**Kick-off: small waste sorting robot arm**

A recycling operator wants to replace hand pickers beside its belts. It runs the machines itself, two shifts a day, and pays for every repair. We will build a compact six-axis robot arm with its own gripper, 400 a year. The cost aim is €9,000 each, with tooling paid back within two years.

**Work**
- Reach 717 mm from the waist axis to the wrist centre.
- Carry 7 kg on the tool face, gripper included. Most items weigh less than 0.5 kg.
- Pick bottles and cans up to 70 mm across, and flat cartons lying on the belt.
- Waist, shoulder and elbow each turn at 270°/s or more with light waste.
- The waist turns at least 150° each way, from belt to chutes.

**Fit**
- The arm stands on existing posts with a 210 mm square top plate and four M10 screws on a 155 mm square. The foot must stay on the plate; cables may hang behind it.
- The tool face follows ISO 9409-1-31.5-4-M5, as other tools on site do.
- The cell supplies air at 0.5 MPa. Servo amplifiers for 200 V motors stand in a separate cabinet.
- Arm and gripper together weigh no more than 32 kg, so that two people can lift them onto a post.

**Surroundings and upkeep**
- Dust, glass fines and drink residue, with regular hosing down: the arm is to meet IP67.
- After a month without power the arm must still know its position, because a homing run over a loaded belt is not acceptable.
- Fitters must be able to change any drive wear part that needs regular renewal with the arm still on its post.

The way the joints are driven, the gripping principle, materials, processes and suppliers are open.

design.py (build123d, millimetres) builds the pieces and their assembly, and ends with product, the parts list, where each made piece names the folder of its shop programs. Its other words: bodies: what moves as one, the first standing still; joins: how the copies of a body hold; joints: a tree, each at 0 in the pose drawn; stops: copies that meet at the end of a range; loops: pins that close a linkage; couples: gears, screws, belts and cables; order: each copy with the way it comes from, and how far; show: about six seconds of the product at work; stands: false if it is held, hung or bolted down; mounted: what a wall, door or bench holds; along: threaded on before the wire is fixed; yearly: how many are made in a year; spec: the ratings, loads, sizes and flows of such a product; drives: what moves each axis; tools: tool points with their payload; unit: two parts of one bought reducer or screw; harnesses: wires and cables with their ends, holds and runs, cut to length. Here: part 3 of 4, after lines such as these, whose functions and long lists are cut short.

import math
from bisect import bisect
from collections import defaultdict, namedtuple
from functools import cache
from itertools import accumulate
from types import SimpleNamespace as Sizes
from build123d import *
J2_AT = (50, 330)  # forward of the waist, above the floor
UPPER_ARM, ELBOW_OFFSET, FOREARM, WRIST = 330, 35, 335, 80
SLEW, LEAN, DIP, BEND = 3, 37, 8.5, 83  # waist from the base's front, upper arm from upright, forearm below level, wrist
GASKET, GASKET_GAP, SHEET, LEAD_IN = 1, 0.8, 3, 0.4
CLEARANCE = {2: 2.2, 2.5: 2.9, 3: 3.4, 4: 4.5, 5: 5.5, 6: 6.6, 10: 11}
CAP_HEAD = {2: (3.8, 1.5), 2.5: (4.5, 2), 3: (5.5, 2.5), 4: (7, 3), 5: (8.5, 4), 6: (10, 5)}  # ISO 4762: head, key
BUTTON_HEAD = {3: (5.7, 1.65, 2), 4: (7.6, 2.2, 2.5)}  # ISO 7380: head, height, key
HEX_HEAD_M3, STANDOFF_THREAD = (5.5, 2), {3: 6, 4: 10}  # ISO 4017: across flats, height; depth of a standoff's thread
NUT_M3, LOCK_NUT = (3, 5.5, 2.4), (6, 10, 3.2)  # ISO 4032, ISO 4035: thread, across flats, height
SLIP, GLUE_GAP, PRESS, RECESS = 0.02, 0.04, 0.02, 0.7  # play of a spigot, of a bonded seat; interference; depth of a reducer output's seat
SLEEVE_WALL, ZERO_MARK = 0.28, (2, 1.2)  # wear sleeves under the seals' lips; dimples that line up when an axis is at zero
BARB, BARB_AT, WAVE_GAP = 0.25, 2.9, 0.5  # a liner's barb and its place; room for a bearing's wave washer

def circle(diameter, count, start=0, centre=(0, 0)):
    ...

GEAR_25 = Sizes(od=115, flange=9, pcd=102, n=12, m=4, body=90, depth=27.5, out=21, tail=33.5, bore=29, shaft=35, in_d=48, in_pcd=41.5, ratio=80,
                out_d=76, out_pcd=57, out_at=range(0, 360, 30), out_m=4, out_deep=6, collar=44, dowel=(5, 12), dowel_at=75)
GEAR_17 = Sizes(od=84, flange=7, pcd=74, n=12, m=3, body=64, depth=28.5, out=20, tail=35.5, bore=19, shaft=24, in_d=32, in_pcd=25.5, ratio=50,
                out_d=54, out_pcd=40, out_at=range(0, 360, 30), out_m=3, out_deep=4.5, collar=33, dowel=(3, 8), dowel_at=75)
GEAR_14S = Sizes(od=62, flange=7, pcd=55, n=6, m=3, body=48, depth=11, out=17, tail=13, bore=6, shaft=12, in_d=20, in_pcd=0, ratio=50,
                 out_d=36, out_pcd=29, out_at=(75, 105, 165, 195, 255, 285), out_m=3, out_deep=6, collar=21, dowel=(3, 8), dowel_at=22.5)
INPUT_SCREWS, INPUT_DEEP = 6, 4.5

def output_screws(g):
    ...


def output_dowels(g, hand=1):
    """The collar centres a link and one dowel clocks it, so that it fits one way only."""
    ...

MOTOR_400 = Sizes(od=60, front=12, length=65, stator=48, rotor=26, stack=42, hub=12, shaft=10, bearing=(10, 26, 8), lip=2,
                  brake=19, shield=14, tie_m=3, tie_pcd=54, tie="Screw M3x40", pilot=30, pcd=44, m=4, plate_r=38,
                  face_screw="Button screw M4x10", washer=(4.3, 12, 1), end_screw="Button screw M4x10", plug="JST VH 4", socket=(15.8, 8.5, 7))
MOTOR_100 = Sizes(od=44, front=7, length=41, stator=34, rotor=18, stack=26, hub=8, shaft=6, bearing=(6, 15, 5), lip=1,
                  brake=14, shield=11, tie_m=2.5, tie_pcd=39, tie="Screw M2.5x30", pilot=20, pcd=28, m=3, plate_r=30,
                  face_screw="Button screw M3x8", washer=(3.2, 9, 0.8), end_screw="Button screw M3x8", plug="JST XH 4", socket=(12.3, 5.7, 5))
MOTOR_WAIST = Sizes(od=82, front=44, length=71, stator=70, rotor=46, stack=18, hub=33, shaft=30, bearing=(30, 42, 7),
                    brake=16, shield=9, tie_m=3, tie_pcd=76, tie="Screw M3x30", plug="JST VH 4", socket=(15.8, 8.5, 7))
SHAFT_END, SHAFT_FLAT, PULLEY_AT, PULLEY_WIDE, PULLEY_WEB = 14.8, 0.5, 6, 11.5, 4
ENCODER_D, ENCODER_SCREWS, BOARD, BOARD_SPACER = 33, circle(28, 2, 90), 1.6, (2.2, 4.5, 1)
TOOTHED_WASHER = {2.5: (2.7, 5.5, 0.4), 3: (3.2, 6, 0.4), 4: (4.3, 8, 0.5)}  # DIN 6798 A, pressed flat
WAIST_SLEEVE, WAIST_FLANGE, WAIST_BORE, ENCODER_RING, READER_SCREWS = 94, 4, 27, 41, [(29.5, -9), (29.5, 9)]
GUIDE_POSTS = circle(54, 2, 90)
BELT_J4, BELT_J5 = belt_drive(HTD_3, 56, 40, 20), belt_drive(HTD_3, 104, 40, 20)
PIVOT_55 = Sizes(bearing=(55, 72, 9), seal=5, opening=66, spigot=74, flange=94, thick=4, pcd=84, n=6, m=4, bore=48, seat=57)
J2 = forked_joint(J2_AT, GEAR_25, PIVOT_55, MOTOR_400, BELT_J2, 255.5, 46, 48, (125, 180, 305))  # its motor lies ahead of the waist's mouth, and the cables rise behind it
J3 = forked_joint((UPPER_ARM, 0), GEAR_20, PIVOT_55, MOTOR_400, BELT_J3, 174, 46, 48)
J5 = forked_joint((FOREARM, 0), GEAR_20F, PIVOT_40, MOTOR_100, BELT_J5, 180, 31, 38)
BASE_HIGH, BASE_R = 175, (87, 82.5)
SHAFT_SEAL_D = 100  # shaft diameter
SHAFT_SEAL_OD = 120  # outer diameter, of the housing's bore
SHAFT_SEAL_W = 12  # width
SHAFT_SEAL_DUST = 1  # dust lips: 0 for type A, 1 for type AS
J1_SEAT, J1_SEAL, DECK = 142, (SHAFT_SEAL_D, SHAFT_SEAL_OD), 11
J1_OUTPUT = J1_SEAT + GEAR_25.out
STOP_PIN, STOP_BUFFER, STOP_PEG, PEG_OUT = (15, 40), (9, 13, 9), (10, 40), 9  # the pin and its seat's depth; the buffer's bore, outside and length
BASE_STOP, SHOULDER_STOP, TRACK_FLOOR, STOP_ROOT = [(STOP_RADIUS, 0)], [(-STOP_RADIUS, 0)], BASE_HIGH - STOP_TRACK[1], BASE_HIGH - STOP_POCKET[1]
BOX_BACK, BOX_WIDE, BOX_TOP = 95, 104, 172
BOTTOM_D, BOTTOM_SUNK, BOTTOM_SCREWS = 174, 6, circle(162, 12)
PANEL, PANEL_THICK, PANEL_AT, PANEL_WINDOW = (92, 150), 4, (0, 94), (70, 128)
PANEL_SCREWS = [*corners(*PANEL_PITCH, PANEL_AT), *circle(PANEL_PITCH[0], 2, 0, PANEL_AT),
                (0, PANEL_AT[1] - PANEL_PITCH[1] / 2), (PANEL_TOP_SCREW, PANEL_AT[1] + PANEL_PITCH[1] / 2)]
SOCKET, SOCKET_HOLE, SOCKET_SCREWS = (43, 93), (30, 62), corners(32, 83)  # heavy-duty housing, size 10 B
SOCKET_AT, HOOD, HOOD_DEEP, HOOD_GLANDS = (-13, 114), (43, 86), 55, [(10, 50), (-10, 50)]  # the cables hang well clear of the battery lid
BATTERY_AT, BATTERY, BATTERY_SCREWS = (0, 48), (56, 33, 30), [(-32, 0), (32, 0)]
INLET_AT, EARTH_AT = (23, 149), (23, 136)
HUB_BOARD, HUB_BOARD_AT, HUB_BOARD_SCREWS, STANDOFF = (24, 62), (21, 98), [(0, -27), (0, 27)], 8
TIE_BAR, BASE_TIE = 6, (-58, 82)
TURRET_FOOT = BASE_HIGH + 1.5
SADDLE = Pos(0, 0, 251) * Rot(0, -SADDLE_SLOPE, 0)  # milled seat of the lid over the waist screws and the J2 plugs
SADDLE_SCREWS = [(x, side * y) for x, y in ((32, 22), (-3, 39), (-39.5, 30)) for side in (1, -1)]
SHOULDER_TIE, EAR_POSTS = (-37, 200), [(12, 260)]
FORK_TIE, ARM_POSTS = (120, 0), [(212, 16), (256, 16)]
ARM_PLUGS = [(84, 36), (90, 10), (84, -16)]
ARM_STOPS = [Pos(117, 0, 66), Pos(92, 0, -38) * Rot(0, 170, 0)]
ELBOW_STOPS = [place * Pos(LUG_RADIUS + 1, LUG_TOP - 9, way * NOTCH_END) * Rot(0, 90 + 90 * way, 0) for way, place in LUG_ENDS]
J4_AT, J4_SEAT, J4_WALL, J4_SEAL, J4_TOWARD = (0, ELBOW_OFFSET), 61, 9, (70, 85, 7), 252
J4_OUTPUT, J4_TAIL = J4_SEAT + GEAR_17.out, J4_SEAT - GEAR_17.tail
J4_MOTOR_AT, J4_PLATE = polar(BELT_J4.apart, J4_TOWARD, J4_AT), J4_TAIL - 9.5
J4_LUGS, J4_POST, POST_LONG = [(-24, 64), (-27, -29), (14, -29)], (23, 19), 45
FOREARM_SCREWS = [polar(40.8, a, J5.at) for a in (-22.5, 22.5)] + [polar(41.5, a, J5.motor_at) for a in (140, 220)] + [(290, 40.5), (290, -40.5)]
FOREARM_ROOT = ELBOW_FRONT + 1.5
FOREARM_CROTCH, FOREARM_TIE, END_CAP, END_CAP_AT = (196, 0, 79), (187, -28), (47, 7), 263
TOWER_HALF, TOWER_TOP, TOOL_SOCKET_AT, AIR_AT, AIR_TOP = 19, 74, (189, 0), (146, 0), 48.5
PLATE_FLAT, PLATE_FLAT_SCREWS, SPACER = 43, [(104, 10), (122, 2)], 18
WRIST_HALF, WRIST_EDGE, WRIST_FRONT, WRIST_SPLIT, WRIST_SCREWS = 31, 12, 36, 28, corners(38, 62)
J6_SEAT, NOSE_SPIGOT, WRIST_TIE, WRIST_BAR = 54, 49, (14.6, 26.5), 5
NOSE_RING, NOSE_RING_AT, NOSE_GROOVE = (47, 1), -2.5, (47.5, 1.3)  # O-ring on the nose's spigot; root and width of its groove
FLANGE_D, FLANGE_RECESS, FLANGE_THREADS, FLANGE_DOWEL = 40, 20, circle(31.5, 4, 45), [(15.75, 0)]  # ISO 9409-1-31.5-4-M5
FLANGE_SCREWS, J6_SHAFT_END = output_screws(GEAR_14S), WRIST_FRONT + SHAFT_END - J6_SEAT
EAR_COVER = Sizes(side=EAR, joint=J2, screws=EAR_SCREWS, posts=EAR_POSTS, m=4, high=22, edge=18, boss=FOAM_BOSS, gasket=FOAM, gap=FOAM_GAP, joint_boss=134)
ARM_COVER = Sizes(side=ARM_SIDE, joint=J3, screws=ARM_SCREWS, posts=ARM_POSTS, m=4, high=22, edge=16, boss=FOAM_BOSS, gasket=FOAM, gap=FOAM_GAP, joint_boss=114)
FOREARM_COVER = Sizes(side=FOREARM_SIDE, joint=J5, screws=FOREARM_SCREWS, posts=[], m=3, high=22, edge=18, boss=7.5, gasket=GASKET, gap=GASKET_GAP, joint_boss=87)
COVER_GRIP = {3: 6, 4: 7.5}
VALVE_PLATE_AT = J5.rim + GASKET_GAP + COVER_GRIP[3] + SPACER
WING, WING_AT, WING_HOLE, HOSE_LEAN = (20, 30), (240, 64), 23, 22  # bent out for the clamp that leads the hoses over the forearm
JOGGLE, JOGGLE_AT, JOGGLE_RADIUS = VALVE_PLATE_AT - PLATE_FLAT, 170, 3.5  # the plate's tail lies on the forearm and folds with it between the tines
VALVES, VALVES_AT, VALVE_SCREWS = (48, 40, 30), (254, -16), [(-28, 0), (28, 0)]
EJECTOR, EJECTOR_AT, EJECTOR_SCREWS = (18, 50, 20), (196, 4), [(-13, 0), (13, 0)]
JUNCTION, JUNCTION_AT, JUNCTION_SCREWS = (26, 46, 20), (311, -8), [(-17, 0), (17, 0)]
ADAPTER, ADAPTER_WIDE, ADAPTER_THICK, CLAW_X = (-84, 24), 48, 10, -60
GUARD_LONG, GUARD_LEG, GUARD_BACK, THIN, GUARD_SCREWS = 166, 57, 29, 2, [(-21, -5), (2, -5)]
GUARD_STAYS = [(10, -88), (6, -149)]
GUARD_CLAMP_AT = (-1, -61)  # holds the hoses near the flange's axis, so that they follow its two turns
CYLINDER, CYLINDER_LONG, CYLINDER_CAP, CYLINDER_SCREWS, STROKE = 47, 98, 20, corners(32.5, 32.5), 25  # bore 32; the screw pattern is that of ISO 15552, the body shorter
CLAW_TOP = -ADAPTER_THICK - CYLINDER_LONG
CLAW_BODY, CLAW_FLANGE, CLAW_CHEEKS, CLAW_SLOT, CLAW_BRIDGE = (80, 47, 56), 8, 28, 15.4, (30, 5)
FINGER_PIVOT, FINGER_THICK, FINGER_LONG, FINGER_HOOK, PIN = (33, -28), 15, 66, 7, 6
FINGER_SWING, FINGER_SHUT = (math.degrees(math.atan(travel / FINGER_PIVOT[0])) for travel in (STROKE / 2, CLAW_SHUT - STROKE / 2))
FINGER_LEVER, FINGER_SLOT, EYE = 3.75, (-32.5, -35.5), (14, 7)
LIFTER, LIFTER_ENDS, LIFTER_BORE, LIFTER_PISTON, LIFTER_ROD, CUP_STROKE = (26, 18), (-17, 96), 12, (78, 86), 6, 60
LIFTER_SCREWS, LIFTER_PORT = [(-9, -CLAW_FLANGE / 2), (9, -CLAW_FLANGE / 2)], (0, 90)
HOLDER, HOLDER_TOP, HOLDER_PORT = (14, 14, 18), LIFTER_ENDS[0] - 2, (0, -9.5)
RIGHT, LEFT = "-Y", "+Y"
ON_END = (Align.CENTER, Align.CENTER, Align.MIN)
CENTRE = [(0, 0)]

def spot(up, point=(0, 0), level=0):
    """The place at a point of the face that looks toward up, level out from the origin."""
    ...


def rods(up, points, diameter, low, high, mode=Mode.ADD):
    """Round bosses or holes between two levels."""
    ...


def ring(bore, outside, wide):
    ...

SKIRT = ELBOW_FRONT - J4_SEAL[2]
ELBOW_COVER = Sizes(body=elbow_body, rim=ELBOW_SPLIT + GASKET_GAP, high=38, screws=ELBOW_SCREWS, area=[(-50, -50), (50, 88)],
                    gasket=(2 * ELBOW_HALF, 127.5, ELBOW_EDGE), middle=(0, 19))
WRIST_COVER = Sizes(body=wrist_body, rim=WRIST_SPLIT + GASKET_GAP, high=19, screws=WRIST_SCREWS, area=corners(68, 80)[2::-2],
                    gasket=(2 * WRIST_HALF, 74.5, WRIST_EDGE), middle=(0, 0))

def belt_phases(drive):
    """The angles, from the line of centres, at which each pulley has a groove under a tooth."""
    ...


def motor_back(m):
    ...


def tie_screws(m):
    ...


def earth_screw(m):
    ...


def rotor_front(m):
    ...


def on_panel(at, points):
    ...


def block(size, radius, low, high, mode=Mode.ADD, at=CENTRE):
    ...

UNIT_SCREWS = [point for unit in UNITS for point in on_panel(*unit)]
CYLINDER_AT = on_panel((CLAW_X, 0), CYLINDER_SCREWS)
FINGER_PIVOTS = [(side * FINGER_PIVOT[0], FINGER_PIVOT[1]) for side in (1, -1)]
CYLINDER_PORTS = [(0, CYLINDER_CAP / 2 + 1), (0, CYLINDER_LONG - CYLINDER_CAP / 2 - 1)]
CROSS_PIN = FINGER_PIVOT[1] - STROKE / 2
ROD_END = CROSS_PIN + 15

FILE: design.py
def make_cup_cylinder():
    """Air pushes the rod down and a spring inside draws it back; the hexagon rod keeps the cup's hose from turning."""
    with BuildPart() as cylinder:
        block(LIFTER, 1.5, *LIFTER_ENDS)
        rods("+Z", CENTRE, LIFTER_BORE, LIFTER_PISTON[0] - CUP_STROKE, LIFTER_PISTON[1], Mode.SUBTRACT)
        rods("+Z", CENTRE, 6, LIFTER_PISTON[1], LIFTER_PORT[1] + 3, Mode.SUBTRACT)
        hexagon(LIFTER_ROD + 0.1, LIFTER_ENDS[0], LIFTER_PISTON[0], Mode.SUBTRACT)
        rods("+X", [LIFTER_PORT], 5, 0, LIFTER[0] / 2, Mode.SUBTRACT)
        rods(LEFT, LIFTER_SCREWS, CLEARANCE[4], -LIFTER[1], LIFTER[1], Mode.SUBTRACT)
    return cylinder.part


def make_cup_rod():
    with BuildPart() as rod:
        hexagon(LIFTER_ROD, HOLDER_TOP, LIFTER_PISTON[0])
        rods("+Z", CENTRE, LIFTER_BORE - 0.1, *LIFTER_PISTON)
        rods("+Z", CENTRE, 5, HOLDER_TOP - 5, HOLDER_TOP)
    return rod.part


def make_cup_holder():
    with BuildPart() as holder:
        block(HOLDER[:2], 1.5, -HOLDER[2], 0)
        rods("+Z", CENTRE, 5, -6.3, 0, Mode.SUBTRACT)
        rods("+Z", CENTRE, 5, -HOLDER[2], 5.3 - HOLDER[2], Mode.SUBTRACT)
        rods("+X", [HOLDER_PORT], 5, 1, HOLDER[0] / 2, Mode.SUBTRACT)
        rods("+Z", CENTRE, 4, -HOLDER[2], HOLDER_PORT[1] + 2, Mode.SUBTRACT)
    return holder.part


def make_cup():
    with BuildPart() as cup:
        with BuildSketch(Plane.XZ):
            Polygon((1.25, -4), (2.5, -4), (2.5, 0), (6, 0), (6, 6), (13, 10), (8, 14), (15, 20), (14, 20.5), (6, 14), (10.5, 10), (4.5, 7), (1.25, 7), align=None)
        revolve(axis=Axis.Z)
    return cup.part


# ================================================================ standard parts
def hexagon(across, low, high, mode=Mode.ADD):
    with BuildSketch(Plane.XY.offset(low)) as face:
        RegularPolygon(across / 2, 6, major_radius=False)
    extrude(face.sketch, high - low, mode=mode)


def make_screw(size, long):
    head, key = CAP_HEAD[size]
    with BuildPart() as screw:
        Cylinder(head / 2, size, align=ON_END)
        chamfer(screw.edges().sort_by(Axis.Z)[-1], size / 12)
        rods("+Z", CENTRE, size, -long, 0)
        hexagon(key, 0.45 * size, size, Mode.SUBTRACT)
    return screw.part


def make_button_screw(size, long):
    head, high, key = BUTTON_HEAD[size]
    with BuildPart() as screw:
        with BuildSketch(Plane.XZ):
            with BuildLine():
                Polyline((0.62 * key, high), (0, high), (0, -long), (size / 2, -long), (size / 2, 0), (head / 2, 0), (head / 2, 0.25))
                RadiusArc((head / 2, 0.25), (0.62 * key, high), -0.6 * head)
            make_face()
        revolve(axis=Axis.Z)
        hexagon(key, 0.4 * high, high, Mode.SUBTRACT)
    return screw.part


def make_hex_screw(size, long, across, high):
    with BuildPart() as screw:
        hexagon(across, 0, high)
        rods("+Z", CENTRE, size, -long, 0)
    return screw.part


def make_set_screw(size, long):
    with BuildPart() as screw:
        rods("+Z", CENTRE, size, -long, 0)
        hexagon(size / 2, -long / 2, 0, Mode.SUBTRACT)
    return screw.part


def make_nut(size, across, high):
    with BuildPart() as nut:
        hexagon(across, 0, high)
        Hole(size / 2)
    return nut.part


def make_standoff(long, stud, size=3):
    """With a stud below, or tapped at both ends."""
    deep = STANDOFF_THREAD[size]
    with BuildPart() as standoff:
        hexagon(CAP_HEAD[size][0], 0, long)
        rods("+Z", CENTRE, size, long - deep, long, Mode.SUBTRACT)
        if stud:
            rods("+Z", CENTRE, size, -stud, 0)
        else:
            rods("+Z", CENTRE, size, 0, deep, Mode.SUBTRACT)
    return standoff.part


def clamp_eye(bore):
    return bore / 2 + 5, 0, bore / 2 + 1.2


def make_cable_clamp(bore):
    """A P-clip, screwed down at the origin; the bundle runs along y."""
    x, _, z = clamp_eye(bore)
    with BuildPart() as clamp:
        block((x + 4, 8), 1, 0, 2.4, at=[(x / 2 - 2, 0)])
        rods(RIGHT, [(x, z)], bore + 2.2, -4, 4)
        rods(RIGHT, [(x, z)], bore, -4, 4, Mode.SUBTRACT)
        Hole(CLEARANCE[3] / 2)
    return clamp.part


def make_inner_ring(bore, outside, wide):
    with BuildPart() as inner:
        add(ring(bore, bore + 0.32 * (outside - bore), wide))
        with Locations((0, 0, wide / 2)):
            Torus((bore + outside) / 4, 0.14 * (outside - bore) + 0.05, mode=Mode.SUBTRACT)
    return inner.part


def make_outer_ring(bore, outside, wide):
    """The row of balls, which runs in the inner ring's groove, is drawn as one with this ring"""
    with BuildPart() as outer:
        add(ring(bore + 0.32 * (outside - bore) + 0.1, outside, wide))
        with Locations((0, 0, wide / 2)):
            Torus((bore + outside) / 4, 0.14 * (outside - bore))
    return outer.part


def make_wave_washer(m):
    """Bears on a bearing's outer ring; drawn 0.25 higher than it sits."""
    radius, high, thick = m.bearing[1] / 2 - 0.25, WAVE_GAP + 0.25, 0.25
    with BuildPart() as washer:
        with BuildSketch(Plane.XZ):
            with BuildLine():
                arcs = [ThreePointArc((-radius, z), (0, z + high - thick), (radius, z)) for z in (0, thick)]
                for end in (0, 1):
                    Line(arcs[0] @ end, arcs[1] @ end)
            make_face()
        extrude(amount=radius, both=True)
        Cylinder(radius - 0.05, 4 * high, mode=Mode.INTERSECT)
        Cylinder(radius - 1.8, 4 * high, mode=Mode.SUBTRACT)
    return washer.part


def make_waist_seal():
    r, h, w = SHAFT_SEAL_D / 2, (SHAFT_SEAL_OD - SHAFT_SEAL_D) / 2, SHAFT_SEAL_W  # h is the room between shaft and housing
    ring = [(0.93, 0), (1, 0.1), (1, 0.9), (0.93, 1), (0.76, 1), (0.72, 0.95), (0.72, 0.28)]
    # the lip touches the shaft at 0.72 of the width: steep (45 deg) on the oil side, shallow (25 deg) on the air side
    lip = [(0.3, 0.28), (0.25, 0.42), (0.3, 0.56), (0.3, 0.76), (0.36, 0.8), (0.36, 0.88), (0.3, 0.95), (0.23, 0.95), (0, 0.72), (0.205, 0.28), (0.22, 0)]
    with BuildPart() as seal:
        with BuildSketch(Plane.XZ):
            with BuildLine():
                Polyline(*[(r + a * h, b * w) for a, b in ring], *[(r + a * w, b * w) for a, b in lip], close=True)
            make_face()
            with Locations((r + 0.34 * w, 0.66 * w)):
                Circle(0.07 * w)  # the garter spring, in its groove, a little to the air side of the edge
            if SHAFT_SEAL_DUST:
                with BuildLine():
                    Polyline(*[(r + a * w, b * w) for a, b in [(0.25, 0.02), (0.25, 0.2), (0, 0.1), (0, 0.04)]], close=True)
                make_face()
        revolve(axis=Axis.Z)
    return seal.part


def make_lip_seal(bore, outside, wide):
    r, rim = bore / 2, outside / 2
    with BuildPart() as seal:
        with BuildSketch(Plane.XZ):
            dust_lip = [(r, wide), (r, wide - 0.4), (r + 1.2, wide - 1.2)]
            Polygon((rim, 0), (rim, wide), *dust_lip, (r, 0.45 * wide), (r, 0.3 * wide), (r + 2, 0.15 * wide), (r + 3, wide - 1.5),
                    (rim - 1.5, wide - 1.5), (rim - 1.5, 0), align=None)
        revolve(axis=Axis.Z)
    return seal.part


def make_wear_sleeve(bore, wide):
    return ring(bore - PRESS, bore + 2 * SLEEVE_WALL, wide)


def make_o_ring(bore, cord):
    with BuildPart() as o_ring:
        Torus((bore + cord) / 2, cord / 2)
    return o_ring.part


def make_stop_pad(diameter, high, stud):
    with BuildPart() as pad:
        Cylinder(diameter / 2, high, align=ON_END)
        fillet(pad.edges().sort_by(Axis.Z)[-1], 1)
        rods("+Z", CENTRE, stud, -stud, 0)
    return pad.part


def make_end_cap():
    with BuildPart() as cap:
        Cylinder(END_CAP[0] / 2, END_CAP[1], align=ON_END)
        Cylinder(END_CAP[0] / 2 - 2, END_CAP[1] - 2, align=ON_END, mode=Mode.SUBTRACT)
    return cap.part


BULKHEAD, TOOL_SOCKET_DEEP, FITTING = (-14, 10), 8, (9, 16)


def make_air_bulkhead():
    with BuildPart() as union:
        hexagon(12, 0, 4)
        rods("+Z", CENTRE, 10, -8, BULKHEAD[1])
        rods("+Z", CENTRE, 8, BULKHEAD[0], 0)
        Hole(2)
    return union.part


def make_elbow_fitting():
    """The tube leaves toward +x."""
    with BuildPart() as fitting:
        hexagon(8, 0, 3)
        rods("+Z", CENTRE, 5, -4, 0)
        rods("+Z", CENTRE, 7.5, 0, FITTING[0])
        rods("+X", [(0, FITTING[0])], 9.5, -5, FITTING[1])
        rods("+X", [(0, FITTING[0])], 4, -1.5, FITTING[1], Mode.SUBTRACT)
        rods("+Z", CENTRE, 2.5, -4, FITTING[0], Mode.SUBTRACT)
    return fitting.part


def make_tool_socket():  # M12, IEC 61076-2-101
    with BuildPart() as socket:
        hexagon(18, 0, 4)
        rods("+Z", CENTRE, 16, -TOOL_SOCKET_DEEP, 0)
        rods("+Z", CENTRE, 12, 0, 6)
    return socket.part


# ================================================================ where each copy sits, in the order of assembly
BASE = Rot(0, 0, -SLEW)
SHOULDER = Location()
ARM = Pos(J2_AT[0], 0, J2_AT[1]) * Rot(0, LEAN - 90, 0)
ELBOW = Pos((ARM * Pos(UPPER_ARM, 0, 0)).position) * Rot(0, DIP, 0)
FORE = ELBOW * Pos(0, 0, ELBOW_OFFSET)
HAND = FORE * Pos(FOREARM, 0, 0) * Rot(0, BEND, 0)
TOOL = HAND * Pos(WRIST, 0, 0) * Rot(0, -90, 0)
CLAW = TOOL * Pos(CLAW_X, 0, CLAW_TOP)
PANEL_BACK = BASE * spot("-X", level=BOX_BACK + GASKET_GAP) * Rot(0, 0, 180)
PANEL_FACE = PANEL_BACK * Pos(0, 0, PANEL_THICK)
VALVE_FACE = FORE * spot(RIGHT, level=VALVE_PLATE_AT + SHEET)
OVER = Rot(180, 0, 0)
SQUEEZE = (GASKET - GASKET_GAP) / 2

PLACES, BODIES, JOINS, ORDERS, AXIS = defaultdict(list), defaultdict(list), [], [[]], defaultdict(Sizes)


def point(frame, x=0, y=0, z=0):
    return [round(v, 4) for v in (frame * Pos(x, y, z)).position]


def heading(frame, x=0, y=0, z=1):
    return [round(v, 7) for v in ((frame * Pos(x, y, z)).position - frame.position).normalized()]


def up(frame, z, turn=0):
    return frame * Pos(0, 0, z) * Rot(0, 0, turn)


def copy(name, body, place):
    PLACES[name].append(place)
    BODIES[body].append(f"{name}-{len(PLACES[name])}")
    return BODIES[body][-1]


def step(copies, way, travel):
    ORDERS[-1].append({"put": copies, "from": way, "travel": travel})
    return copies


def put(name, body, place, travel=40, way=None):
    """One copy, which comes in along its own z unless another way is given."""
    return step([copy(name, body, place)], way or heading(place), travel)[0]


def screws(name, body, frame, points, level=0, side="+Z", travel=None):
    places = [frame * spot(side, at, level) for at in points]
    return step([copy(name, body, place) for place in places], heading(places[0]), travel or int(name.rpartition("x")[2]) + 20)


def begin_group():
    ORDERS.append([])


def end_group(name, way, travel):
    ORDERS[0].append({"group": name, "steps": ORDERS.pop()})
    step(["@" + name], way, travel)


def bearing(name, place, way, inner, outer, travel=90):
    """inner and outer are the bodies of the two rings."""
    return step([copy(f"{name} inner ring", inner, place), copy(f"{name} outer ring", outer, place)], way, travel)


def reducer(axis, name, g, frame, on, moves, output_turn=0, input_turn=0):
    a = AXIS[axis]
    a.frame, a.on, a.moves = frame, on, moves
    a.case, a.output, a.input = step([copy(f"{name} housing", on, frame), copy(f"{name} output", moves, up(frame, 0, output_turn)),
                                      copy(f"{name} input", f"{axis} input", up(frame, 0, input_turn))], heading(frame), 70)
    dowels = screws("Dowel {}x{}".format(*g.dowel), moves, up(frame, 0, output_turn), output_dowels(g), g.out - g.dowel[1] / 2)
    JOINS.extend([dowel, a.output, "press"] for dowel in dowels)
    return a


def sleeved(name, body, place, sleeve, sleeve_place):
    """A link with a hardened sleeve pressed on its spigot, for the seal to run on."""
    link = put(name, body, place)
    JOINS.append([put(sleeve, body, sleeve_place), link, "press"])


def earth_point(body, place, size):
    """A screw for an earth lug alone, on a washer that bites into the metal. Returns the washer."""
    washer = put(f"Toothed washer M{size}", body, place, 20)
    put(f"Screw M{size}x6", body, up(place, TOOTHED_WASHER[size][2]), 20)
    return washer


def motor_insides(axis, kind, m, frame, spun, on, spins, housing, shaft, rear_bearing):
    """Stator, brake, rear bearing and end shield, from the rear."""
    a, rear = AXIS[axis], heading(frame, z=-1)
    a.motor, a.motor_frame = m, frame
    a.stator = put(f"{kind} stator", on, frame, 90, rear)
    a.brake, _ = step([copy(f"{kind} brake", on, frame), copy(f"{kind} brake disc", spins, spun)], rear, 50)
    inner, outer = bearing(rear_bearing, up(frame, -m.length - m.brake - m.bearing[2]), rear, spins, on, 30)
    put(f"Wave washer {m.bearing[1]}", on, up(frame, -m.length - m.brake - m.bearing[2]) * OVER, 30, rear)
    put(f"{kind} end shield", on, frame, 30, rear)
    screws(m.tie, on, frame, tie_screws(m), -motor_back(m), "-Z")
    a.earth = earth_point(on, frame * spot("-Z", earth_screw(m), -motor_back(m)), m.tie_m)
    JOINS.extend([[a.stator, housing, "glue"], [a.rotor, shaft, "glue"], [inner, shaft, "press"]])


def rotor_place(m, frame):
    return up(frame, rotor_front(m) - m.stack)


def servo(axis, m, frame, on, spins, clock, phase):
    """A servo motor with its front face at frame; clock turns its sockets, phase its shaft."""
    kind, size = ("Arm motor", "Bearing 6000") if m is MOTOR_400 else ("Wrist motor", "Bearing 696")
    a, spun, frame, rear = AXIS[axis], up(frame, 0, phase), up(frame, 0, clock), heading(frame, z=-1)
    housing = put(f"{kind} housing", on, frame)
    inner, outer = bearing(size, up(frame, -m.lip - m.bearing[2]), rear, spins, on)
    a.shaft = shaft = put(f"{kind} shaft", spins, spun, 100, rear)
    a.rotor = put(f"{kind} rotor", spins, rotor_place(m, spun), 100, rear)
    motor_insides(axis, kind, m, frame, spun, on, spins, housing, shaft, size)
    magnet = put("Encoder magnet", spins, up(spun, -m.length - m.brake - m.bearing[2] - 0.5) * OVER)
    screws("Board spacer", on, frame, ENCODER_SCREWS, -motor_back(m), "-Z", 20)
    a.encoder = put("Encoder board", on, up(frame, motor_back(m) - BOARD_SPACER[2]) * OVER)
    screws("Screw M2x6", on, frame, ENCODER_SCREWS, BOARD + BOARD_SPACER[2] - motor_back(m), "-Z")
    JOINS.extend([[inner, shaft, "press"], [outer, housing, "press"], [magnet, shaft, "glue"]])


def belted_servo(axis, m, drive, frame, on, clock, phase, plate, plate_place):
    """A servo motor with its slotted plate and pulley."""
    spins, spun = f"{axis} motor", up(frame, 0, phase)
    servo(axis, m, frame, on, spins, clock, phase)
    put(plate, on, plate_place)
    screws(m.face_screw, on, frame, circle(m.pcd, 4, 45), SHEET)
    AXIS[axis].driver = put(f"Motor pulley {drive.driver}T", spins, up(spun, PULLEY_AT))
    JOINS.append([AXIS[axis].driver, AXIS[axis].shaft, "glue"])  # retaining compound, so that the flat takes no reversing blows
    put(f"Pulley washer M{m.m}", spins, up(spun, SHAFT_END + 0.2))
    put(m.end_screw, spins, up(spun, SHAFT_END + 0.2 + m.washer[2]))


def driven_pulley(axis, name, gear, place):
    AXIS[axis].driven = put(name, f"{axis} input", place, 80)
    screws("Screw M3x8", f"{axis} input", place, circle(gear.in_pcd, INPUT_SCREWS), PULLEY_WEB, travel=80)


def hang_belt(axis, on, place):
    AXIS[axis].belt = copy(f"{axis} belt", on, place)
    ORDERS[-1].append({"put": [AXIS[axis].belt], "in_place": "wound"})  # an endless belt, slipped on with the motor slid in

def fork(axis, j, frame, hub_frame, on, moves, hub, gear_name, pulley, plate, clock):
    """Closes a forked joint round the hub that lies in it, and adds its belt drive."""
    g, p, left = j.gear, j.pivot, heading(frame, 0, 1, 0)
    outward = frame * spot(RIGHT, j.at)
    driven_phase, driver_phase = belt_phases(j.belt)
    x, _, z = heading(frame.inverse() * hub_frame, 1, 0, 0)
    begin_group()
    reducer(axis, gear_name, g, up(outward, j.output + g.out) * OVER, on, moves, -math.degrees(math.atan2(z, x)), -j.toward - driven_phase)
    end_group(f"{axis} reducer", heading(outward), 70)
    screws(f"Screw M{g.m}x{2 * math.ceil(g.flange / 2) + 6}", on, outward, circle(g.pcd, g.n), j.output + g.out, travel=50)
    wall, name = (7, "Screw M4x12") if g.out_m == 4 else (5, "Screw M3x10")
    screws(name, moves, hub_frame, output_screws(g), wall - j.output, LEFT, 150)
    size, heavy = f"Bearing {p.bearing[0]}", p is PIVOT_55
    _, outer = bearing(size, frame * spot(LEFT, j.at, j.far - p.seal - p.bearing[2]), left, on, moves)
    seal = put("Pivot seal" if heavy else "Wrist seal", moves, frame * spot(LEFT, j.at, j.far - p.seal), 70)
    put("Arm pivot" if heavy else "Wrist pivot", on, frame * spot(LEFT, j.at, p.seat), 80)
    screws("Screw M4x12" if heavy else "Screw M3x8", on, frame, circle(p.pcd, p.n, 180 / p.n, j.at), p.seat + p.thick, LEFT, 50)
    JOINS.extend([[seal, hub, "press"], [outer, hub, "press"]])
    driven_pulley(axis, pulley, g, up(outward, j.tail, j.toward + driven_phase))
    face = up(frame * spot(RIGHT, j.motor_at), j.rim, j.toward)
    begin_group()
    belted_servo(axis, j.motor, j.belt, face, on, clock, driver_phase, plate, face)
    end_group(f"{axis} servo", heading(face), 130)
    screws("Screw M4x10" if heavy else "Screw M3x8", on, frame, j.lugs, j.rim + SHEET, RIGHT)
    hang_belt(axis, on, up(outward, j.rim + PULLEY_AT + PULLEY_WIDE / 2, j.toward))


def fit_waist():
    m, g, down = MOTOR_WAIST, GEAR_25, [0, 0, -1]
    frame = up(BASE, J1_SEAT, 180)
    put("Base", "base", BASE)
    pin = put("Stop pin", "base", BASE * spot("+Z", *BASE_STOP, STOP_ROOT), 100)
    JOINS.extend([[pin, "Base-1", "glue"], [put("Stop buffer", "base", BASE * spot("+Z", *BASE_STOP, TRACK_FLOOR)), pin, "glue"]])
    begin_group()
    a = reducer("J1", "Reducer 25", g, frame, "base", "shoulder", SLEW + 180)
    shaft = put("Waist motor shaft", "J1 input", frame, 30, down)
    screws("Screw M3x8", "J1 input", frame, circle(g.in_pcd, INPUT_SCREWS), g.tail + PULLEY_WEB, "-Z", 90)
    a.rotor = put("Waist motor rotor", "J1 input", rotor_place(m, frame), 80, down)
    housing = put("Waist motor housing", "base", frame, 120, down)
    motor_insides("J1", "Waist motor", m, frame, frame, "base", "J1 input", housing, shaft, "Bearing 30")
    JOINS.append([put("Waist encoder ring", "J1 input", up(frame, motor_back(m) - 1) * OVER), shaft, "glue"])
    a.encoder = put("Waist encoder reader", "base", up(frame, motor_back(m)) * OVER)
    screws("Screw M3x12", "base", frame, READER_SCREWS, 7 - motor_back(m), "-Z")
    end_group("waist drive", heading(frame), 160)
    screws("Screw M4x20", "base", frame, circle(g.pcd, g.n), g.flange, travel=60)
    JOINS.append([put("Waist seal", "base", up(BASE, BASE_HIGH) * OVER, 40, heading(BASE)), "Base-1", "press"])
    begin_group()
    sleeved("Shoulder", "shoulder", SHOULDER, "Waist sleeve", up(SHOULDER, TURRET_FOOT) * OVER)
    JOINS.append([put("Stop peg", "shoulder", spot("-Z", *SHOULDER_STOP, PEG_OUT - STOP_PEG[1] - TURRET_FOOT), 60), "Shoulder-1", "press"])
    end_group("shoulder", heading(SHOULDER), 40)
    screws("Screw M4x12", "shoulder", SHOULDER, output_screws(g), J1_OUTPUT + 7, travel=250)
    JOINS.append([put("Waist liner", "shoulder", up(SHOULDER, J1_OUTPUT), 370), "Shoulder-1", "press"])
    screws("Standoff M3x8", "base", frame, GUIDE_POSTS, -motor_back(m), "-Z", 60)
    put("Liner guide", "base", up(frame, motor_back(m) - STANDOFF) * OVER, 50)
    screws("Screw M3x6", "base", frame, GUIDE_POSTS, STANDOFF + THIN - motor_back(m), "-Z", 50)


def fit_roll():
    g, ahead, behind = GEAR_17, heading(ELBOW, 1, 0, 0), heading(ELBOW, -1, 0, 0)
    axis = ELBOW * spot("+X", J4_AT)
    driven_phase, driver_phase = belt_phases(BELT_J4)
    reducer("J4", "Reducer 17", g, up(axis, J4_SEAT), "elbow", "forearm", 0, J4_TOWARD + driven_phase)
    screws("Screw M3x14", "elbow", axis, circle(g.pcd, g.n), J4_SEAT + g.flange)
    JOINS.append([put("Roll seal", "elbow", up(axis, SKIRT)), "Elbow housing-1", "press"])
    driven_pulley("J4", "Wrist pulley", g, up(axis, J4_TAIL, J4_TOWARD + driven_phase) * OVER)
    face, plate = up(ELBOW * spot("+X", J4_MOTOR_AT), J4_PLATE - SHEET, J4_TOWARD), ELBOW * spot("+X", level=J4_PLATE - SHEET)
    begin_group()
    belted_servo("J4", MOTOR_100, BELT_J4, face, "elbow", 90, driver_phase, "Roll motor plate", plate)
    put("Tie post", "elbow", plate * Pos(*J4_POST) * OVER, 90)
    screws("Button screw M3x8", "elbow", plate, [J4_POST], SHEET)
    hang_belt("J4", "elbow", up(axis, J4_PLATE - SHEET + PULLEY_AT + PULLEY_WIDE / 2, J4_TOWARD))  # it goes in with the motor
    end_group("J4 servo", behind, 100)
    screws("Screw M3x8", "elbow", plate, J4_LUGS, 0, "-Z", 100)
    begin_group()
    sleeved("Forearm", "forearm", FORE, "Roll sleeve", up(axis, FOREARM_ROOT) * OVER)
    end_group("forearm", ahead, 40)
    screws("Screw M3x10", "forearm", axis, output_screws(g), J4_OUTPUT + 6, travel=310)
    JOINS.append([put("Roll liner", "forearm", up(axis, J4_OUTPUT), 380), "Forearm-1", "press"])
    JOINS.append([put("Forearm end cap", "forearm", up(axis, END_CAP_AT), 130), "Forearm-1", "press"])


def fit_flange():
    g, axis = GEAR_14S, up(HAND * spot("+X"), 0, 90)
    begin_group()
    put("Wrist nose", "wrist", up(axis, WRIST_FRONT))
    put("Nose O-ring", "wrist", up(axis, WRIST_FRONT + NOSE_RING_AT) * OVER, 10)
    end_group("nose", heading(axis), 30)
    begin_group()
    servo("J6", MOTOR_100, up(axis, WRIST_FRONT), "wrist", "J6 input", 0, 0)
    end_group("J6 servo", heading(axis, z=-1), 110)  # plugged in while its rear stands out of the wrist
    screws(MOTOR_100.face_screw, "wrist", axis, circle(MOTOR_100.pcd, 4, 45), WRIST_FRONT + SHEET)
    a = reducer("J6", "Reducer 14 short", g, up(axis, J6_SEAT), "wrist", "flange")
    screws("Screw M3x10", "J6 input", axis, CENTRE, J6_SEAT)
    JOINS.append([a.input, a.shaft, "glue"])  # retaining compound and an end screw, as on the pulleys
    screws("Screw M3x30", "wrist", axis, circle(g.pcd, g.n), J6_SEAT + g.flange)
    put("Tool flange", "flange", up(axis, WRIST))
    screws("Screw M3x10", "flange", axis, FLANGE_SCREWS, WRIST - 4)


def fit_panel():
    put("Panel gasket", "base", up(PANEL_BACK, SQUEEZE - GASKET))
    begin_group()
    put("Connector panel", "base", PANEL_BACK)
    socket, case = PANEL_FACE * Pos(*SOCKET_AT), PANEL_FACE * Pos(*BATTERY_AT)
    put("Base socket", "base", socket)
    screws("Screw M4x8", "base", socket, SOCKET_SCREWS, 4)
    put("Air bulkhead", "base", PANEL_FACE * Pos(*INLET_AT))
    earth_point("base", PANEL_BACK * spot("-Z", EARTH_AT), 4)
    posts = on_panel(HUB_BOARD_AT, HUB_BOARD_SCREWS)
    screws("Standoff M3x8", "base", PANEL_BACK, posts, 0, "-Z")
    put("Distribution board", "base", PANEL_BACK * spot("-Z", HUB_BOARD_AT, STANDOFF))
    screws("Screw M3x6", "base", PANEL_BACK, posts, STANDOFF + BOARD, "-Z")
    end_group("panel", heading(PANEL_FACE), 60)
    screws("Screw M4x10", "base", PANEL_FACE, PANEL_SCREWS)
    put("Battery case", "base", case, 60)
    for deep in (-19, -4.3):
        for way, y in (("+X", 7.3), ("-X", -7.3)):
            put("Cell", "base", case * spot(way, (y, deep), -25.15), 60, heading(case))
    put("Battery lid", "base", up(case, 3))
    screws("Screw M3x10", "base", case, BATTERY_SCREWS, 6)
    put("Cable hood", "base", socket)
    for place in (socket, up(socket, 0, 180)):
        latch = put("Hood latch", "base", place, 9.5, heading(place, 0, 1, 0))
        JOINS.extend([latch, caught, "snap"] for caught in ("Base socket-1", "Cable hood-1"))
    put("Bottom gasket", "base", up(BASE, BOTTOM_SUNK + SQUEEZE) * OVER)
    put("Bottom plate", "base", up(BASE, BOTTOM_SUNK - GASKET_GAP) * OVER)
    screws("Button screw M3x8", "base", BASE, BOTTOM_SCREWS, SHEET + GASKET_GAP - BOTTOM_SUNK, "-Z")


def fit_saddle_lid():
    """Slid in from the rear once the J2 plugs are on; a spanner reaches its screws under the upper arm."""
    for name, level in (("Saddle gasket", -SQUEEZE), ("Saddle lid", GASKET_GAP)):
        put(name, "shoulder", up(SADDLE, level), 110, heading(SADDLE, -1, 0, 0.2))
    screws("Hexagon screw M3x8", "shoulder", SADDLE, SADDLE_SCREWS, GASKET_GAP + THIN, travel=10)


def fit_side_covers(name, cover, frame, body):
    rim, squeeze = cover.joint.rim, (cover.gasket - cover.gap) / 2
    for side, hand in ((RIGHT, "right"), (LEFT, "left")):
        out = heading(frame * spot(side))
        put(f"{name} gasket", body, frame * spot(RIGHT, level=rim - squeeze if side == RIGHT else squeeze - rim - cover.gasket), 40, out)
        if cover is FOREARM_COVER:
            put(f"{name} cover", body, frame if side == RIGHT else frame * OVER, 40, out)
            screws("Screw M3x12", body, frame, cover.screws[:4 if side == RIGHT else 6], rim + cover.gap + COVER_GRIP[3], side)
        else:
            put(f"{name} cover {hand}", body, frame, 40, out)
            screws("Screw M4x16", body, frame, cover.screws, rim + cover.gap + COVER_GRIP[4], side)


def fit_clamp(place, body, bore, screw="Screw M3x6"):
    """Returns the hold that the clamp gives a harness."""
    clamp = put(f"Cable clamp {bore}", body, place)
    screws(screw, body, place, CENTRE, 2.4)
    return {"by": clamp, "at": point(place, *clamp_eye(bore)), "along": heading(place, 0, -1, 0)}


def fit_clamps(cover, frame, body, bore, turn):
    return [fit_clamp(frame * spot(LEFT, post, cover.joint.rim) * Rot(0, 0, turn), body, bore) for post in cover.posts]


def fit_end_cover(name, cover, frame, body):
    out = heading(frame, -1, 0, 0)
    put(f"{name} gasket", body, frame * spot("+X", level=-cover.rim - SQUEEZE), 50, out)
    put(f"{name} cover", body, frame, 50, out)
    screws("Screw M3x12", body, frame, cover.screws, cover.rim + COVER_GRIP[3], "-X", 50)


CLAW_FITTINGS = [CLAW * spot("-X", at, CYLINDER / 2) * Rot(0, 0, turn) for at, turn in zip(CYLINDER_PORTS, (-60, 120))]
CUP_AXIS = CLAW * Pos(0, (CLAW_BODY[1] + LIFTER[1]) / 2, 0)
CUP_HOLDER = up(CUP_AXIS, HOLDER_TOP)
CUP_FITTING, REACH_FITTING = CUP_HOLDER * spot("+X", HOLDER_PORT, HOLDER[0] / 2), up(CUP_AXIS * spot("+X", LIFTER_PORT), LIFTER[0] / 2, -90)
FINGERS = [CLAW * Rot(0, 0, turn) * spot(RIGHT, FINGER_PIVOT, -FINGER_THICK / 2) * Rot(0, 0, FINGER_SWING) for turn in (0, 180)]


def fit_tool():
    """Returns the hold that the guard gives the hoses."""
    down = heading(TOOL, z=-1)
    screws("Spacer 5x18", "forearm", FORE, FOREARM_SCREWS[4:], VALVE_PLATE_AT - SPACER, RIGHT)
    put("Valve plate", "forearm", up(VALVE_FACE, -SHEET))
    screws("Screw M3x35", "forearm", VALVE_FACE, FOREARM_SCREWS[4:])
    screws("Bright screw M3x8", "forearm", VALVE_FACE, PLATE_FLAT_SCREWS, -JOGGLE)
    for name, at in (("Valve terminal", VALVES_AT), ("Vacuum ejector", EJECTOR_AT), ("Junction box", JUNCTION_AT)):
        put(name, "forearm", VALVE_FACE * Pos(*at), 60)
    screws("Screw M3x6", "forearm", VALVE_FACE, UNIT_SCREWS, 3, travel=60)
    begin_group()
    step([copy("Claw cylinder", "flange", CLAW), copy("Piston rod", "piston", CLAW)], down, 40)
    begin_group()
    eye = put("Eye bolt", "piston", up(CLAW, CROSS_PIN))
    put("Lock nut M6", "piston", up(CLAW, ROD_END - LOCK_NUT[2]), 20)
    end_group("rod eye", down, 30)
    JOINS.append([put("Dowel 6x14", "piston", CLAW * spot(RIGHT, (0, CROSS_PIN), -7)), eye, "glue"])  # retaining compound; the cheeks also trap it
    for body, place in zip(("front finger", "rear finger"), FINGERS):
        put("Finger roller", "piston", up(place, FINGER_THICK / 2) * Rot(0, 0, -FINGER_SWING) * Pos(-FINGER_PIVOT[0], -STROKE / 2, -EYE[1] / 2) * OVER, 20)
        begin_group()
        finger = put("Finger", body, place)
        JOINS.append([put("Finger bush", body, place, 20), finger, "press"])
        end_group(body, heading(place, z=-1), 50)
    claw = put("Claw body", "flange", CLAW, 110, down)
    JOINS.extend([pin, claw, "press"] for pin in screws("Dowel 6x28", "flange", CLAW, FINGER_PIVOTS, -CLAW_CHEEKS / 2, RIGHT))
    screws("Screw M6x16", "flange", CLAW, CYLINDER_SCREWS, CLAW_FLANGE, "-Z", 110)
    step([copy("Cup cylinder", "flange", CUP_AXIS), copy("Cup rod", "cup", CUP_AXIS)], heading(CLAW, 0, 1, 0), 30)
    screws("Screw M4x25", "flange", CUP_AXIS, LIFTER_SCREWS, LIFTER[1] / 2, LEFT)
    put("Cup holder", "cup", CUP_HOLDER, 40, down)
    put("Suction cup", "cup", up(CUP_HOLDER, -HOLDER[2]) * OVER)
    for place in (*CLAW_FITTINGS, REACH_FITTING):
        put("Elbow fitting", "flange", place)
    put("Elbow fitting", "cup", CUP_FITTING)
    adapter = put("Tool adapter", "flange", TOOL)
    JOINS.append([put("Dowel 5x12", "flange", TOOL * spot("+Z", FLANGE_DOWEL[0], -7)), adapter, "press"])
    screws("Screw M6x16", "flange", TOOL, CYLINDER_AT, -4)
    end_group("claw", down, 40)
    screws("Screw M5x16", "flange", TOOL, FLANGE_THREADS, ADAPTER_THICK, "-Z")
    begin_group()
    put("Tool guard", "flange", TOOL)
    clamp = fit_clamp(up(TOOL * spot(LEFT, GUARD_CLAMP_AT), ADAPTER_WIDE / 2 + THIN, 165), "flange", 11, "Screw M3x8")
    put("Nut M3", "flange", TOOL * spot(RIGHT, GUARD_CLAMP_AT, -ADAPTER_WIDE / 2), 10)
    for at in GUARD_STAYS:
        put("Guard stay", "flange", TOOL * spot(LEFT, at, -ADAPTER_WIDE / 2), 50, heading(TOOL, -1, 0, 0))
    for side in (RIGHT, LEFT):
        screws("Bright screw M4x10", "flange", TOOL, GUARD_STAYS, ADAPTER_WIDE / 2 + THIN, side)
    end_group("guard", heading(TOOL, 1, 0, 0), 80)
    for side in (RIGHT, LEFT):
        screws("Button screw M4x10", "flange", TOOL, GUARD_SCREWS, ADAPTER_WIDE / 2 + THIN, side)
    return clamp


fit_waist()
put("Upper arm", "upper arm", ARM, 150, heading(ARM, 1, 0, 0))
for side in (RIGHT, LEFT):
    screws("Set screw M6x5", "upper arm", ARM, ARM_PLUGS, 45, side)
fork("J2", J2, SHOULDER, ARM, "shoulder", "upper arm", "Upper arm-1", "Reducer 25", "Shoulder pulley", "Shoulder motor plate", 270)
for name, places in (("Stop pad", ARM_STOPS), ("Elbow stop pad", ELBOW_STOPS)):
    for place in places:
        put(name, "upper arm", ARM * place, 60)
put("Elbow housing", "elbow", ELBOW, 150, heading(ARM, 1, 0, 0))
fork("J3", J3, ARM, ELBOW, "upper arm", "elbow", "Elbow housing-1", "Reducer 20", "Elbow pulley", "Arm motor plate", 0)
fit_roll()
put("Wrist housing", "wrist", HAND, 110, heading(FORE, 1, 0, 0))
fork("J5", J5, FORE, HAND, "forearm", "wrist", "Wrist housing-1", "Reducer 20 flat", "Wrist pulley", "Wrist motor plate", 0)
EAR_CLAMP, = fit_clamps(EAR_COVER, SHOULDER, "shoulder", 12, 10)
BAY_CLAMP, TINE_CLAMP = fit_clamps(ARM_COVER, ARM, "upper arm", 11, 90)
fit_flange()
put("Tool socket", "forearm", FORE * spot("+Z", TOOL_SOCKET_AT, TOWER_TOP))
put("Air bulkhead", "forearm", FORE * spot("+Z", AIR_AT, AIR_TOP))
fit_panel()
fit_saddle_lid()
fit_end_cover("Elbow", ELBOW_COVER, ELBOW, "elbow")
fit_end_cover("Wrist", WRIST_COVER, HAND, "wrist")
fit_side_covers("Shoulder", EAR_COVER, SHOULDER, "shoulder")
fit_side_covers("Arm", ARM_COVER, ARM, "upper arm")
fit_side_covers("Forearm", FOREARM_COVER, FORE, "forearm")
GUARD_CLAMP = fit_tool()
WING_FACE = up(VALVE_FACE, -SHEET) * spot("-X", (WING_AT[1], WING_HOLE), -WING_AT[0])
HOSE_CLAMP = fit_clamp(up(WING_FACE, 0, 90 + HOSE_LEAN), "forearm", 11, "Screw M3x10")
put("Nut M3", "forearm", up(WING_FACE, -SHEET) * OVER, 10)


# ================================================================ wiring
# The controller stands in a cabinet of its own, where the stop button cuts the amplifiers. Through the base socket it feeds:
#   200 V three-phase, 6 A peak to each of the J1 to J3 stators and 3 A peak to J4 to J6, from six amplifiers behind the cabinet's breaker
#   an earth wire of 0.5 mm2, 0.06 ohm to the wrist, to a screw of its own on each motor, which is bolted metal to metal into its link, and on to the stator
#   24 V, 0.4 A to each of the six brakes, from six brake outputs
#   5 V, 0.5 A to the distribution board, and from its 1 A fuse to the six encoders; each has three single wires, and a screened twisted pair for RS-485
#   24 V, 0.3 A and four valve outputs to the tool socket, and from there through the junction box to the valves
# Four AA cells, fused at 0.1 A and regulated to 4 V on the distribution board, keep the encoders' turn counts; CELLS_OK tells the controller when they run low.
# Air at 0.5 MPa runs beside the wires. Across the joints the wires lie loose and greased, with no braid, so that each twists over its whole free length.
# In the socket the earth row and a blank row part the 200 V pins from the rest. The screens are earthed at the controller.
ENCODER_PINS, ENCODER_COLOURS = ["+5V", "GND", "A", "B", "BAT", "SCREEN"], ["red", "black", "green", "white", "orange", "grey"]
HUB_IN = ["SUPPLY", "GND"] + [f"{line}{k}" for k in range(1, 7) for line in "AB"] + ["SCREEN", "CELLS_OK"]
HUB_PLUGS = {"hub arm": (1, 2, 3), "hub wrist": (4, 5, 6)}
HUB_OUT = {plug: ENCODER_PINS[:2] * 3 + [f"{line}{k}" for k in axes for line in "AB"] + ENCODER_PINS[4:] * 3 for plug, axes in HUB_PLUGS.items()}
PHASES = {"U": "brown", "V": "black", "W": "grey"}
TOOL_LINES = {"TOOL24V": "brown", "TOOL0V": "blue", "OPEN": "white", "CLOSE": "black", "VACUUM": "grey", "REACH": "pink"}
SOCKET_PITCH, SOCKET_COLUMNS, SOCKET_EARTH = 4, 6, 28
SOCKET_FIELDS = {"phases": -23, "earths": -11, "24 V": -3, "signals": 13}  # the first row of each
HOSE, DATA_CABLE, DATA_LINES = 4, 3.5, ("A", "B", "SCREEN")  # the third is the screen's drain wire
# Past the last tie a data cable's jacket is taken off, and its pair goes on twisted round the drain wire; J6's crosses the narrow wrist so.
JACKET_ENDS = {"J2": (SHOULDER, (-34, 55, 214), (-0.1, 0.85, 0.45)), "J3": (ARM, (138, 42, 15), (1, 0.3, 0.6)), "J4": (ELBOW, (-42, 24, 7), (-1, 0, -0.4)),
               "J5": (FORE, (205, 34, -18), (1, 0.35, 0.4)), "J6": (FORE, (207, 36, -22), (1, 0.45, 0))}


def end(copy_name, by, frame, at, out, row=None, **more):
    return {"on": copy_name, "by": by, "at": point(frame, *at), "out": heading(frame, *out), **({"row": heading(frame, *row)} if row else {}), **more}


def hold(frame, at, along, tie=None):
    return {**({"tie": tie} if tie else {}), "at": point(frame, *at), "along": heading(frame, *along)}


def led(frame, *points):
    return [point(frame, *p) for p in points]


def hose(colour, start, finish):
    return {"kind": f"{colour} PU air hose", "d": HOSE, "from": start, "to": finish}


def motor_ends(axis):
    a = AXIS[axis]
    m, frame, radial, across = a.motor, a.motor_frame, (1, 0, 0), (0, 1, 0)
    reader = end(a.encoder, "lead", frame, (READER_SCREWS[0][0] + 9.5, 0, motor_back(m) - 3.5), radial, across, pitch=1.25)
    return {f"{axis} power": end(a.stator, m.plug, frame, (m.od / 2, 0, 2 - m.length + m.socket[1] / 2), radial, across),
            f"{axis} earth": end(a.earth, f"ring M{m.tie_m}", frame, (*earth_screw(m), motor_back(m) - TOOTHED_WASHER[m.tie_m][2]), radial, (0, 0, -1)),
            f"{axis} brake": end(a.brake, "JST PH 2", frame, (m.od / 2, 0, -m.length - 4), radial, across),
            f"{axis} encoder": reader if m is MOTOR_WAIST else {"board": a.encoder, "ref": "J1"}}


def socket_pins(field, count, first=1):
    return {str(first + k): point(SOCKET_BACK, SOCKET_PITCH * (k % SOCKET_COLUMNS - (SOCKET_COLUMNS - 1) / 2), SOCKET_FIELDS[field] + SOCKET_PITCH * (k // SOCKET_COLUMNS))
            for k in range(count)}


def motor_lines(axis):
    """Field in the base socket, net, pin on the motor, wire and amps."""
    gauge, amps = (24, 1) if AXIS[axis].motor is MOTOR_100 else (22, 2.4)
    return [*[("phases", f"{axis}{net}", f"{axis} power.{k + 1}", f"AWG{gauge} PTFE flex {colour}", amps) for k, (net, colour) in enumerate(PHASES.items())],
            ("earths", f"{axis}PE", f"{axis} earth.1", "AWG20 PTFE flex green-yellow", 0),
            *[("24 V", f"{axis}BRAKE{k}", f"{axis} brake.{k}", "AWG26 PTFE flex yellow", 0.4) for k in (1, 2)]]


def stator_earth(axis):
    return [f"{axis}PE", f"{axis} earth.1", f"{axis} power.4", f"AWG{24 if AXIS[axis].motor is MOTOR_100 else 22} PTFE flex green-yellow", 0]


def encoder_lines(k):
    """The plug on the distribution board, and each line's net, pins, colour and amps."""
    plug, first = next((plug, 2 * axes.index(k) + 1) for plug, axes in HUB_PLUGS.items() if k in axes)
    return plug, {pin: [f"{pin}{k}>{pin}" if pin in "AB" else pin, str(first + 6 * (n // 2) + n % 2), str(n + 1), colour, 0.07]
                  for n, (pin, colour) in enumerate(zip(ENCODER_PINS, ENCODER_COLOURS))}


def arm_wires():
    """The single wires of the arm, all fine-stranded but the battery's two, and their pins in the base socket."""
    fed = {"phases": [], "earths": [], "24 V": [(net, f"tool.{k + 1}", f"AWG26 PTFE flex {colour}", 0.3) for k, (net, colour) in enumerate(TOOL_LINES.items())]}
    wires, pins = [["CELLS", "battery.1", "hub battery.1", "AWG26 PTFE red", 0.01], ["GND", "battery.2", "hub battery.2", "AWG26 PTFE black", 0.01]], {}
    for k, axis in enumerate(sorted(AXIS), 1):
        for n, (field, net, pin, *wire) in enumerate(motor_lines(axis), 1):
            fed[field].append((net, f"{axis} motor.{n}" if axis in INLINE else pin, *wire))
        if axis not in INLINE:
            wires.append(stator_earth(axis))
        plug, lines = encoder_lines(k)
        wires += [[net, f"{plug}.{a}", f"{axis} encoder.{b}", f"AWG28 PTFE flex {colour}", amps] for net, a, b, colour, amps in map(lines.get, ("+5V", "GND", "BAT"))]
        if axis in JACKET_ENDS:
            wires += [[net, f"{axis} jacket.{n}", f"{axis} encoder.{b}", f"AWG28 PTFE flex {colour}", amps]
                      for n, (net, _, b, colour, amps) in enumerate(map(lines.get, DATA_LINES), 1)]
    for field, lines in fed.items():
        row = socket_pins(field, len(lines), len(pins) + 1)
        wires += [[net, f"socket.{pin}", *rest] for pin, (net, *rest) in zip(row, lines)]
        pins.update(row)
    pins[str(len(fed["phases"]) + 1)] = point(SOCKET_BACK, 0, -SOCKET_EARTH)  # the base is bonded to the socket's own earth contact
    return wires, pins


def encoder_cable(k):
    plug, lines = encoder_lines(k)
    cores, stripped = [lines[pin] for pin in DATA_LINES], f"J{k}" in JACKET_ENDS
    if stripped:
        cores = [[net.partition(">")[0], a, str(n), *rest] for n, (net, a, _, *rest) in enumerate(cores, 1)]
    return {"kind": "2x0.08 screened twisted pair robot cable", "d": DATA_CABLE, "from": plug, "to": f"J{k} {'jacket' if stripped else 'encoder'}", "cores": cores}


def inline_plug(axis, way, mate):
    link, frame, at, out, row = INLINE[axis]
    return end(link, "Mini-Fit 2x3", frame, at, Vector(out) * way, row, mates=mate)


def motor_lead(axis, fork_at, branches, long, points):
    """Plugged on at the bench, before the motor goes into its deep bay; it ends in an inline plug under the left cover."""
    frame, ends = INLINE[axis][1], {name: plug for name, plug in motor_ends(axis).items() if "encoder" not in name}
    return {"name": f"{axis} lead", "after": AXIS[axis].driver, "ends": {**ends, "plug": inline_plug(axis, 1, f"Arm.{axis} motor")},
            "holds": {"fork": hold(frame, fork_at, (0, 1, 0))},
            "runs": [*[[name, branch, "fork"] for name, branch in zip(ends, branches)], ["fork", long, *led(frame, *points), "plug"]],
            "wires": [*[[net, f"plug.{n}", *rest] for n, (_, net, *rest) in enumerate(motor_lines(axis), 1)], stator_earth(axis)]}


SOCKET_BACK = PANEL_BACK * Pos(*SOCKET_AT)
INLINE = {"J3": ("Upper arm-1", ARM, (208, 58, 44), (-1, 0, 0), (0, 0, 1)), "J5": ("Forearm-1", FORE, (256, 33, 0), (0, 0, 1), (0, 1, 0))}
MOTOR_LEADS = [motor_lead("J3", (127, 24, 26), (60, 26, 48), 95, []), motor_lead("J5", (191, 24, 10), (50, 25, 38), 95, [(215, 36, 28), (245, 33, 26)])]
ARM_WIRES, ARM_PINS = arm_wires()
ARM_HARNESS = {
    "name": "Arm", "after": TINE_CLAMP["by"],
    "ends": {"socket": end("Base socket-1", "ferrule", SOCKET_BACK, (0, SOCKET_FIELDS["earths"], 0), (0, 0, -1), pins=ARM_PINS),
             **{plug: {"board": "Distribution board-1", "ref": ref, "keyed": "coloured sleeves"} for plug, ref in zip(HUB_OUT, ("J2", "J4"))},
             "hub battery": {"board": "Distribution board-1", "ref": "J3", "keyed": "red sleeve"},
             "battery": end("Battery case-1", "lead", PANEL_FACE * Pos(*BATTERY_AT), (-10, BATTERY[1] / 2, -22), (0, 1, 0), (1, 0, 0), pitch=2),
             "air in": end("Air bulkhead-2", "fitting", PANEL_FACE, (*INLET_AT, BULKHEAD[0]), (0, 0, -1)),
             "air out": end("Air bulkhead-1", "fitting", FORE, (*AIR_AT, AIR_TOP + BULKHEAD[0]), (0, 0, -1)),
             "tool": end("Tool socket-1", "solder", FORE, (*TOOL_SOCKET_AT, TOWER_TOP - TOOL_SOCKET_DEEP), (0, 0, -1), (0, 1, 0), pitch=1.5),
             **{f"{axis} jacket": {"by": "strip", **hold(*place), "body": AXIS["J5" if axis == "J6" else axis].on} for axis, place in JACKET_ENDS.items()},
             **{f"{axis} motor": {**inline_plug(axis, -1, f"{axis} lead.plug"), "fitted_in_place": True} for axis in INLINE},
             **{name: {**plug, "fitted_in_place": True} for axis in AXIS for name, plug in motor_ends(axis).items() if axis not in INLINE or "encoder" in name}},
    "holds": {"panel": hold(BASE, (-52, 17, 101), (-0.1, 1, -0.35)),
              "base": hold(BASE, (BASE_TIE[0] + 7, 41, BASE_TIE[1] + 7), (0.25, 0.85, -0.5), "Base-1"),
              "turret": hold(SHOULDER, (SHOULDER_TIE[0] + 8, 36, SHOULDER_TIE[1] + 4.5), (-0.35, 0.85, 0.4), "Shoulder-1"),
              "ear": EAR_CLAMP, "bay": BAY_CLAMP, "tine": TINE_CLAMP,
              "fork": hold(ARM, (FORK_TIE[0], 32, FORK_TIE[1] + 9.3), (1, 0.8, 0), "Upper arm-1"),
              "elbow": hold(ELBOW, (-24, J4_POST[0] + 1, J4_POST[1] - 8.5), (-1, 0, 0), "Tie post-1"),
              "forearm": hold(FORE, (FOREARM_TIE[0], 27, FOREARM_TIE[1] + 6.5), (1, 0.45, 0), "Forearm-1"),
              "wrist": hold(HAND, (WRIST_TIE[0] - 5.5, 7, WRIST_TIE[1]), (0.1, -1, 0.4), "Wrist housing-1")},
    "runs": [["socket", 42, "panel"], ["hub arm", 62, "panel"], ["hub wrist", 64, "panel"], ["hub battery", 55, "panel"], ["battery", 55, "panel"],
             ["air in", 84, "panel"],
             ["J1 power", 38, "panel"], ["J1 brake", 52, "panel"], ["J1 earth", 95, "base"], ["J1 encoder", 130, "base"], {"via": ["panel", 27.5, "base"], "cover": "braid"},
             ["base", 362, *led(BASE, (-28, 60, 60), (-16, 48, 24), (-8, 25, 14), (-1, 3, 34), (0, 0, 100)), *led(SHOULDER, (0, 0, 160), (-9, 9, 185)), "turret"],
             {"via": ["turret", 116, *led(SHOULDER, (-28, 66, 216), (4, 92, 226)), "ear"], "cover": "braid"},
             *[["turret", long, *led(SHOULDER, (-31, 47, 216), (-30, 34, 228)), f"J2 {plug}"] for plug, long in (("power", 120), ("brake", 110), ("earth", 80))],
             ["turret", 22, "J2 jacket"], {"via": ["J2 jacket", 75, "J2 encoder"], "cover": "twisted"},
             ["ear", 320, *led(SHOULDER, (32, 90, 305)), *led(ARM, (-5, 48, 0), (12, 8, 3), (60, -2, 8)), "fork"],
             ["bay", 90, "J3 motor"], ["fork", 22, "J3 jacket"], {"via": ["J3 jacket", 55, "J3 encoder"], "cover": "twisted"},
             {"via": ["fork", 120, *led(ARM, (148, 58, 8), (180, 84, 6)), "bay", 44.2, "tine"], "cover": "braid"},
             ["tine", 174, *led(ARM, (314, 84, 0)), *led(ELBOW, (4, 48, 0), (-2, 29, 6)), "elbow"],
             ["elbow", 40, "J4 power"], ["elbow", 40, "J4 brake"], ["elbow", 40, "J4 earth"],
             ["elbow", 19, "J4 jacket"], {"via": ["J4 jacket", 36, "J4 encoder"], "cover": "twisted"},
             ["elbow", 380, *led(ELBOW, (-52, 20, 27), (-56, 8, 48), (-30, 0, 48)), *led(FORE, (8, 0, 0), (50, 0, 0), (95, 0, 0)), "forearm"],
             ["forearm", 95, "J5 motor"], ["forearm", 135, "tool"], ["forearm", 125, "air out"],
             ["forearm", 19.9, "J5 jacket"], {"via": ["J5 jacket", 50, "J5 encoder"], "cover": "twisted"}, ["forearm", 22, "J6 jacket"],
             {"via": ["J6 jacket", 200, *led(FORE, (240, 52, -12), (290, 62, -2), (322, 57, 0), (335, 40, 0)), *led(HAND, (7, 21, 17)), "wrist"], "cover": "twisted"},
             ["wrist", 56, *led(HAND, (10, -8, 27), (6, -20, 23), (-2, -16, 27)), "J6 power"],
             ["wrist", 66, *led(HAND, (11, -8, 26), (6, -21, 21), (-6, -20, 23)), "J6 brake"], ["wrist", 65, "J6 earth"],
             {"via": ["wrist", 72, *led(HAND, (7, -11, 28), (-10, -19, 26), (-29, -14, 28)), "J6 encoder"], "cover": "twisted"}],
    "wires": ARM_WIRES, "cables": [hose("blue", "air in", "air out"), *map(encoder_cable, range(1, 7))]}
for name in ("J6 encoder", "J6 earth"):  # at the motor's rear, which is open until the wrist cover goes on
    ARM_HARNESS["ends"][name]["after"] = "Tool flange-1"

SIGNAL_LEAD = {
    "name": "Signals", "after": "Distribution board-1",
    "ends": {"socket": end("Base socket-1", "ferrule", SOCKET_BACK, (0, SOCKET_FIELDS["signals"] + SOCKET_PITCH, 0), (0, 0, -1), pins=socket_pins("signals", len(HUB_IN))),
             "hub": {"board": "Distribution board-1", "ref": "J1"}},
    "runs": [{"via": ["socket", 60, "hub"], "cover": "twisted"}],
    "wires": [[net, f"socket.{k + 1}", f"hub.{k + 1}", f"AWG26 PTFE {colour}", 0.5 if k < 2 else 0.05]
              for k, (net, colour) in enumerate(zip(HUB_IN, ENCODER_COLOURS[:2] + ENCODER_COLOURS[2:4] * 6 + ["grey", "violet"]))]}
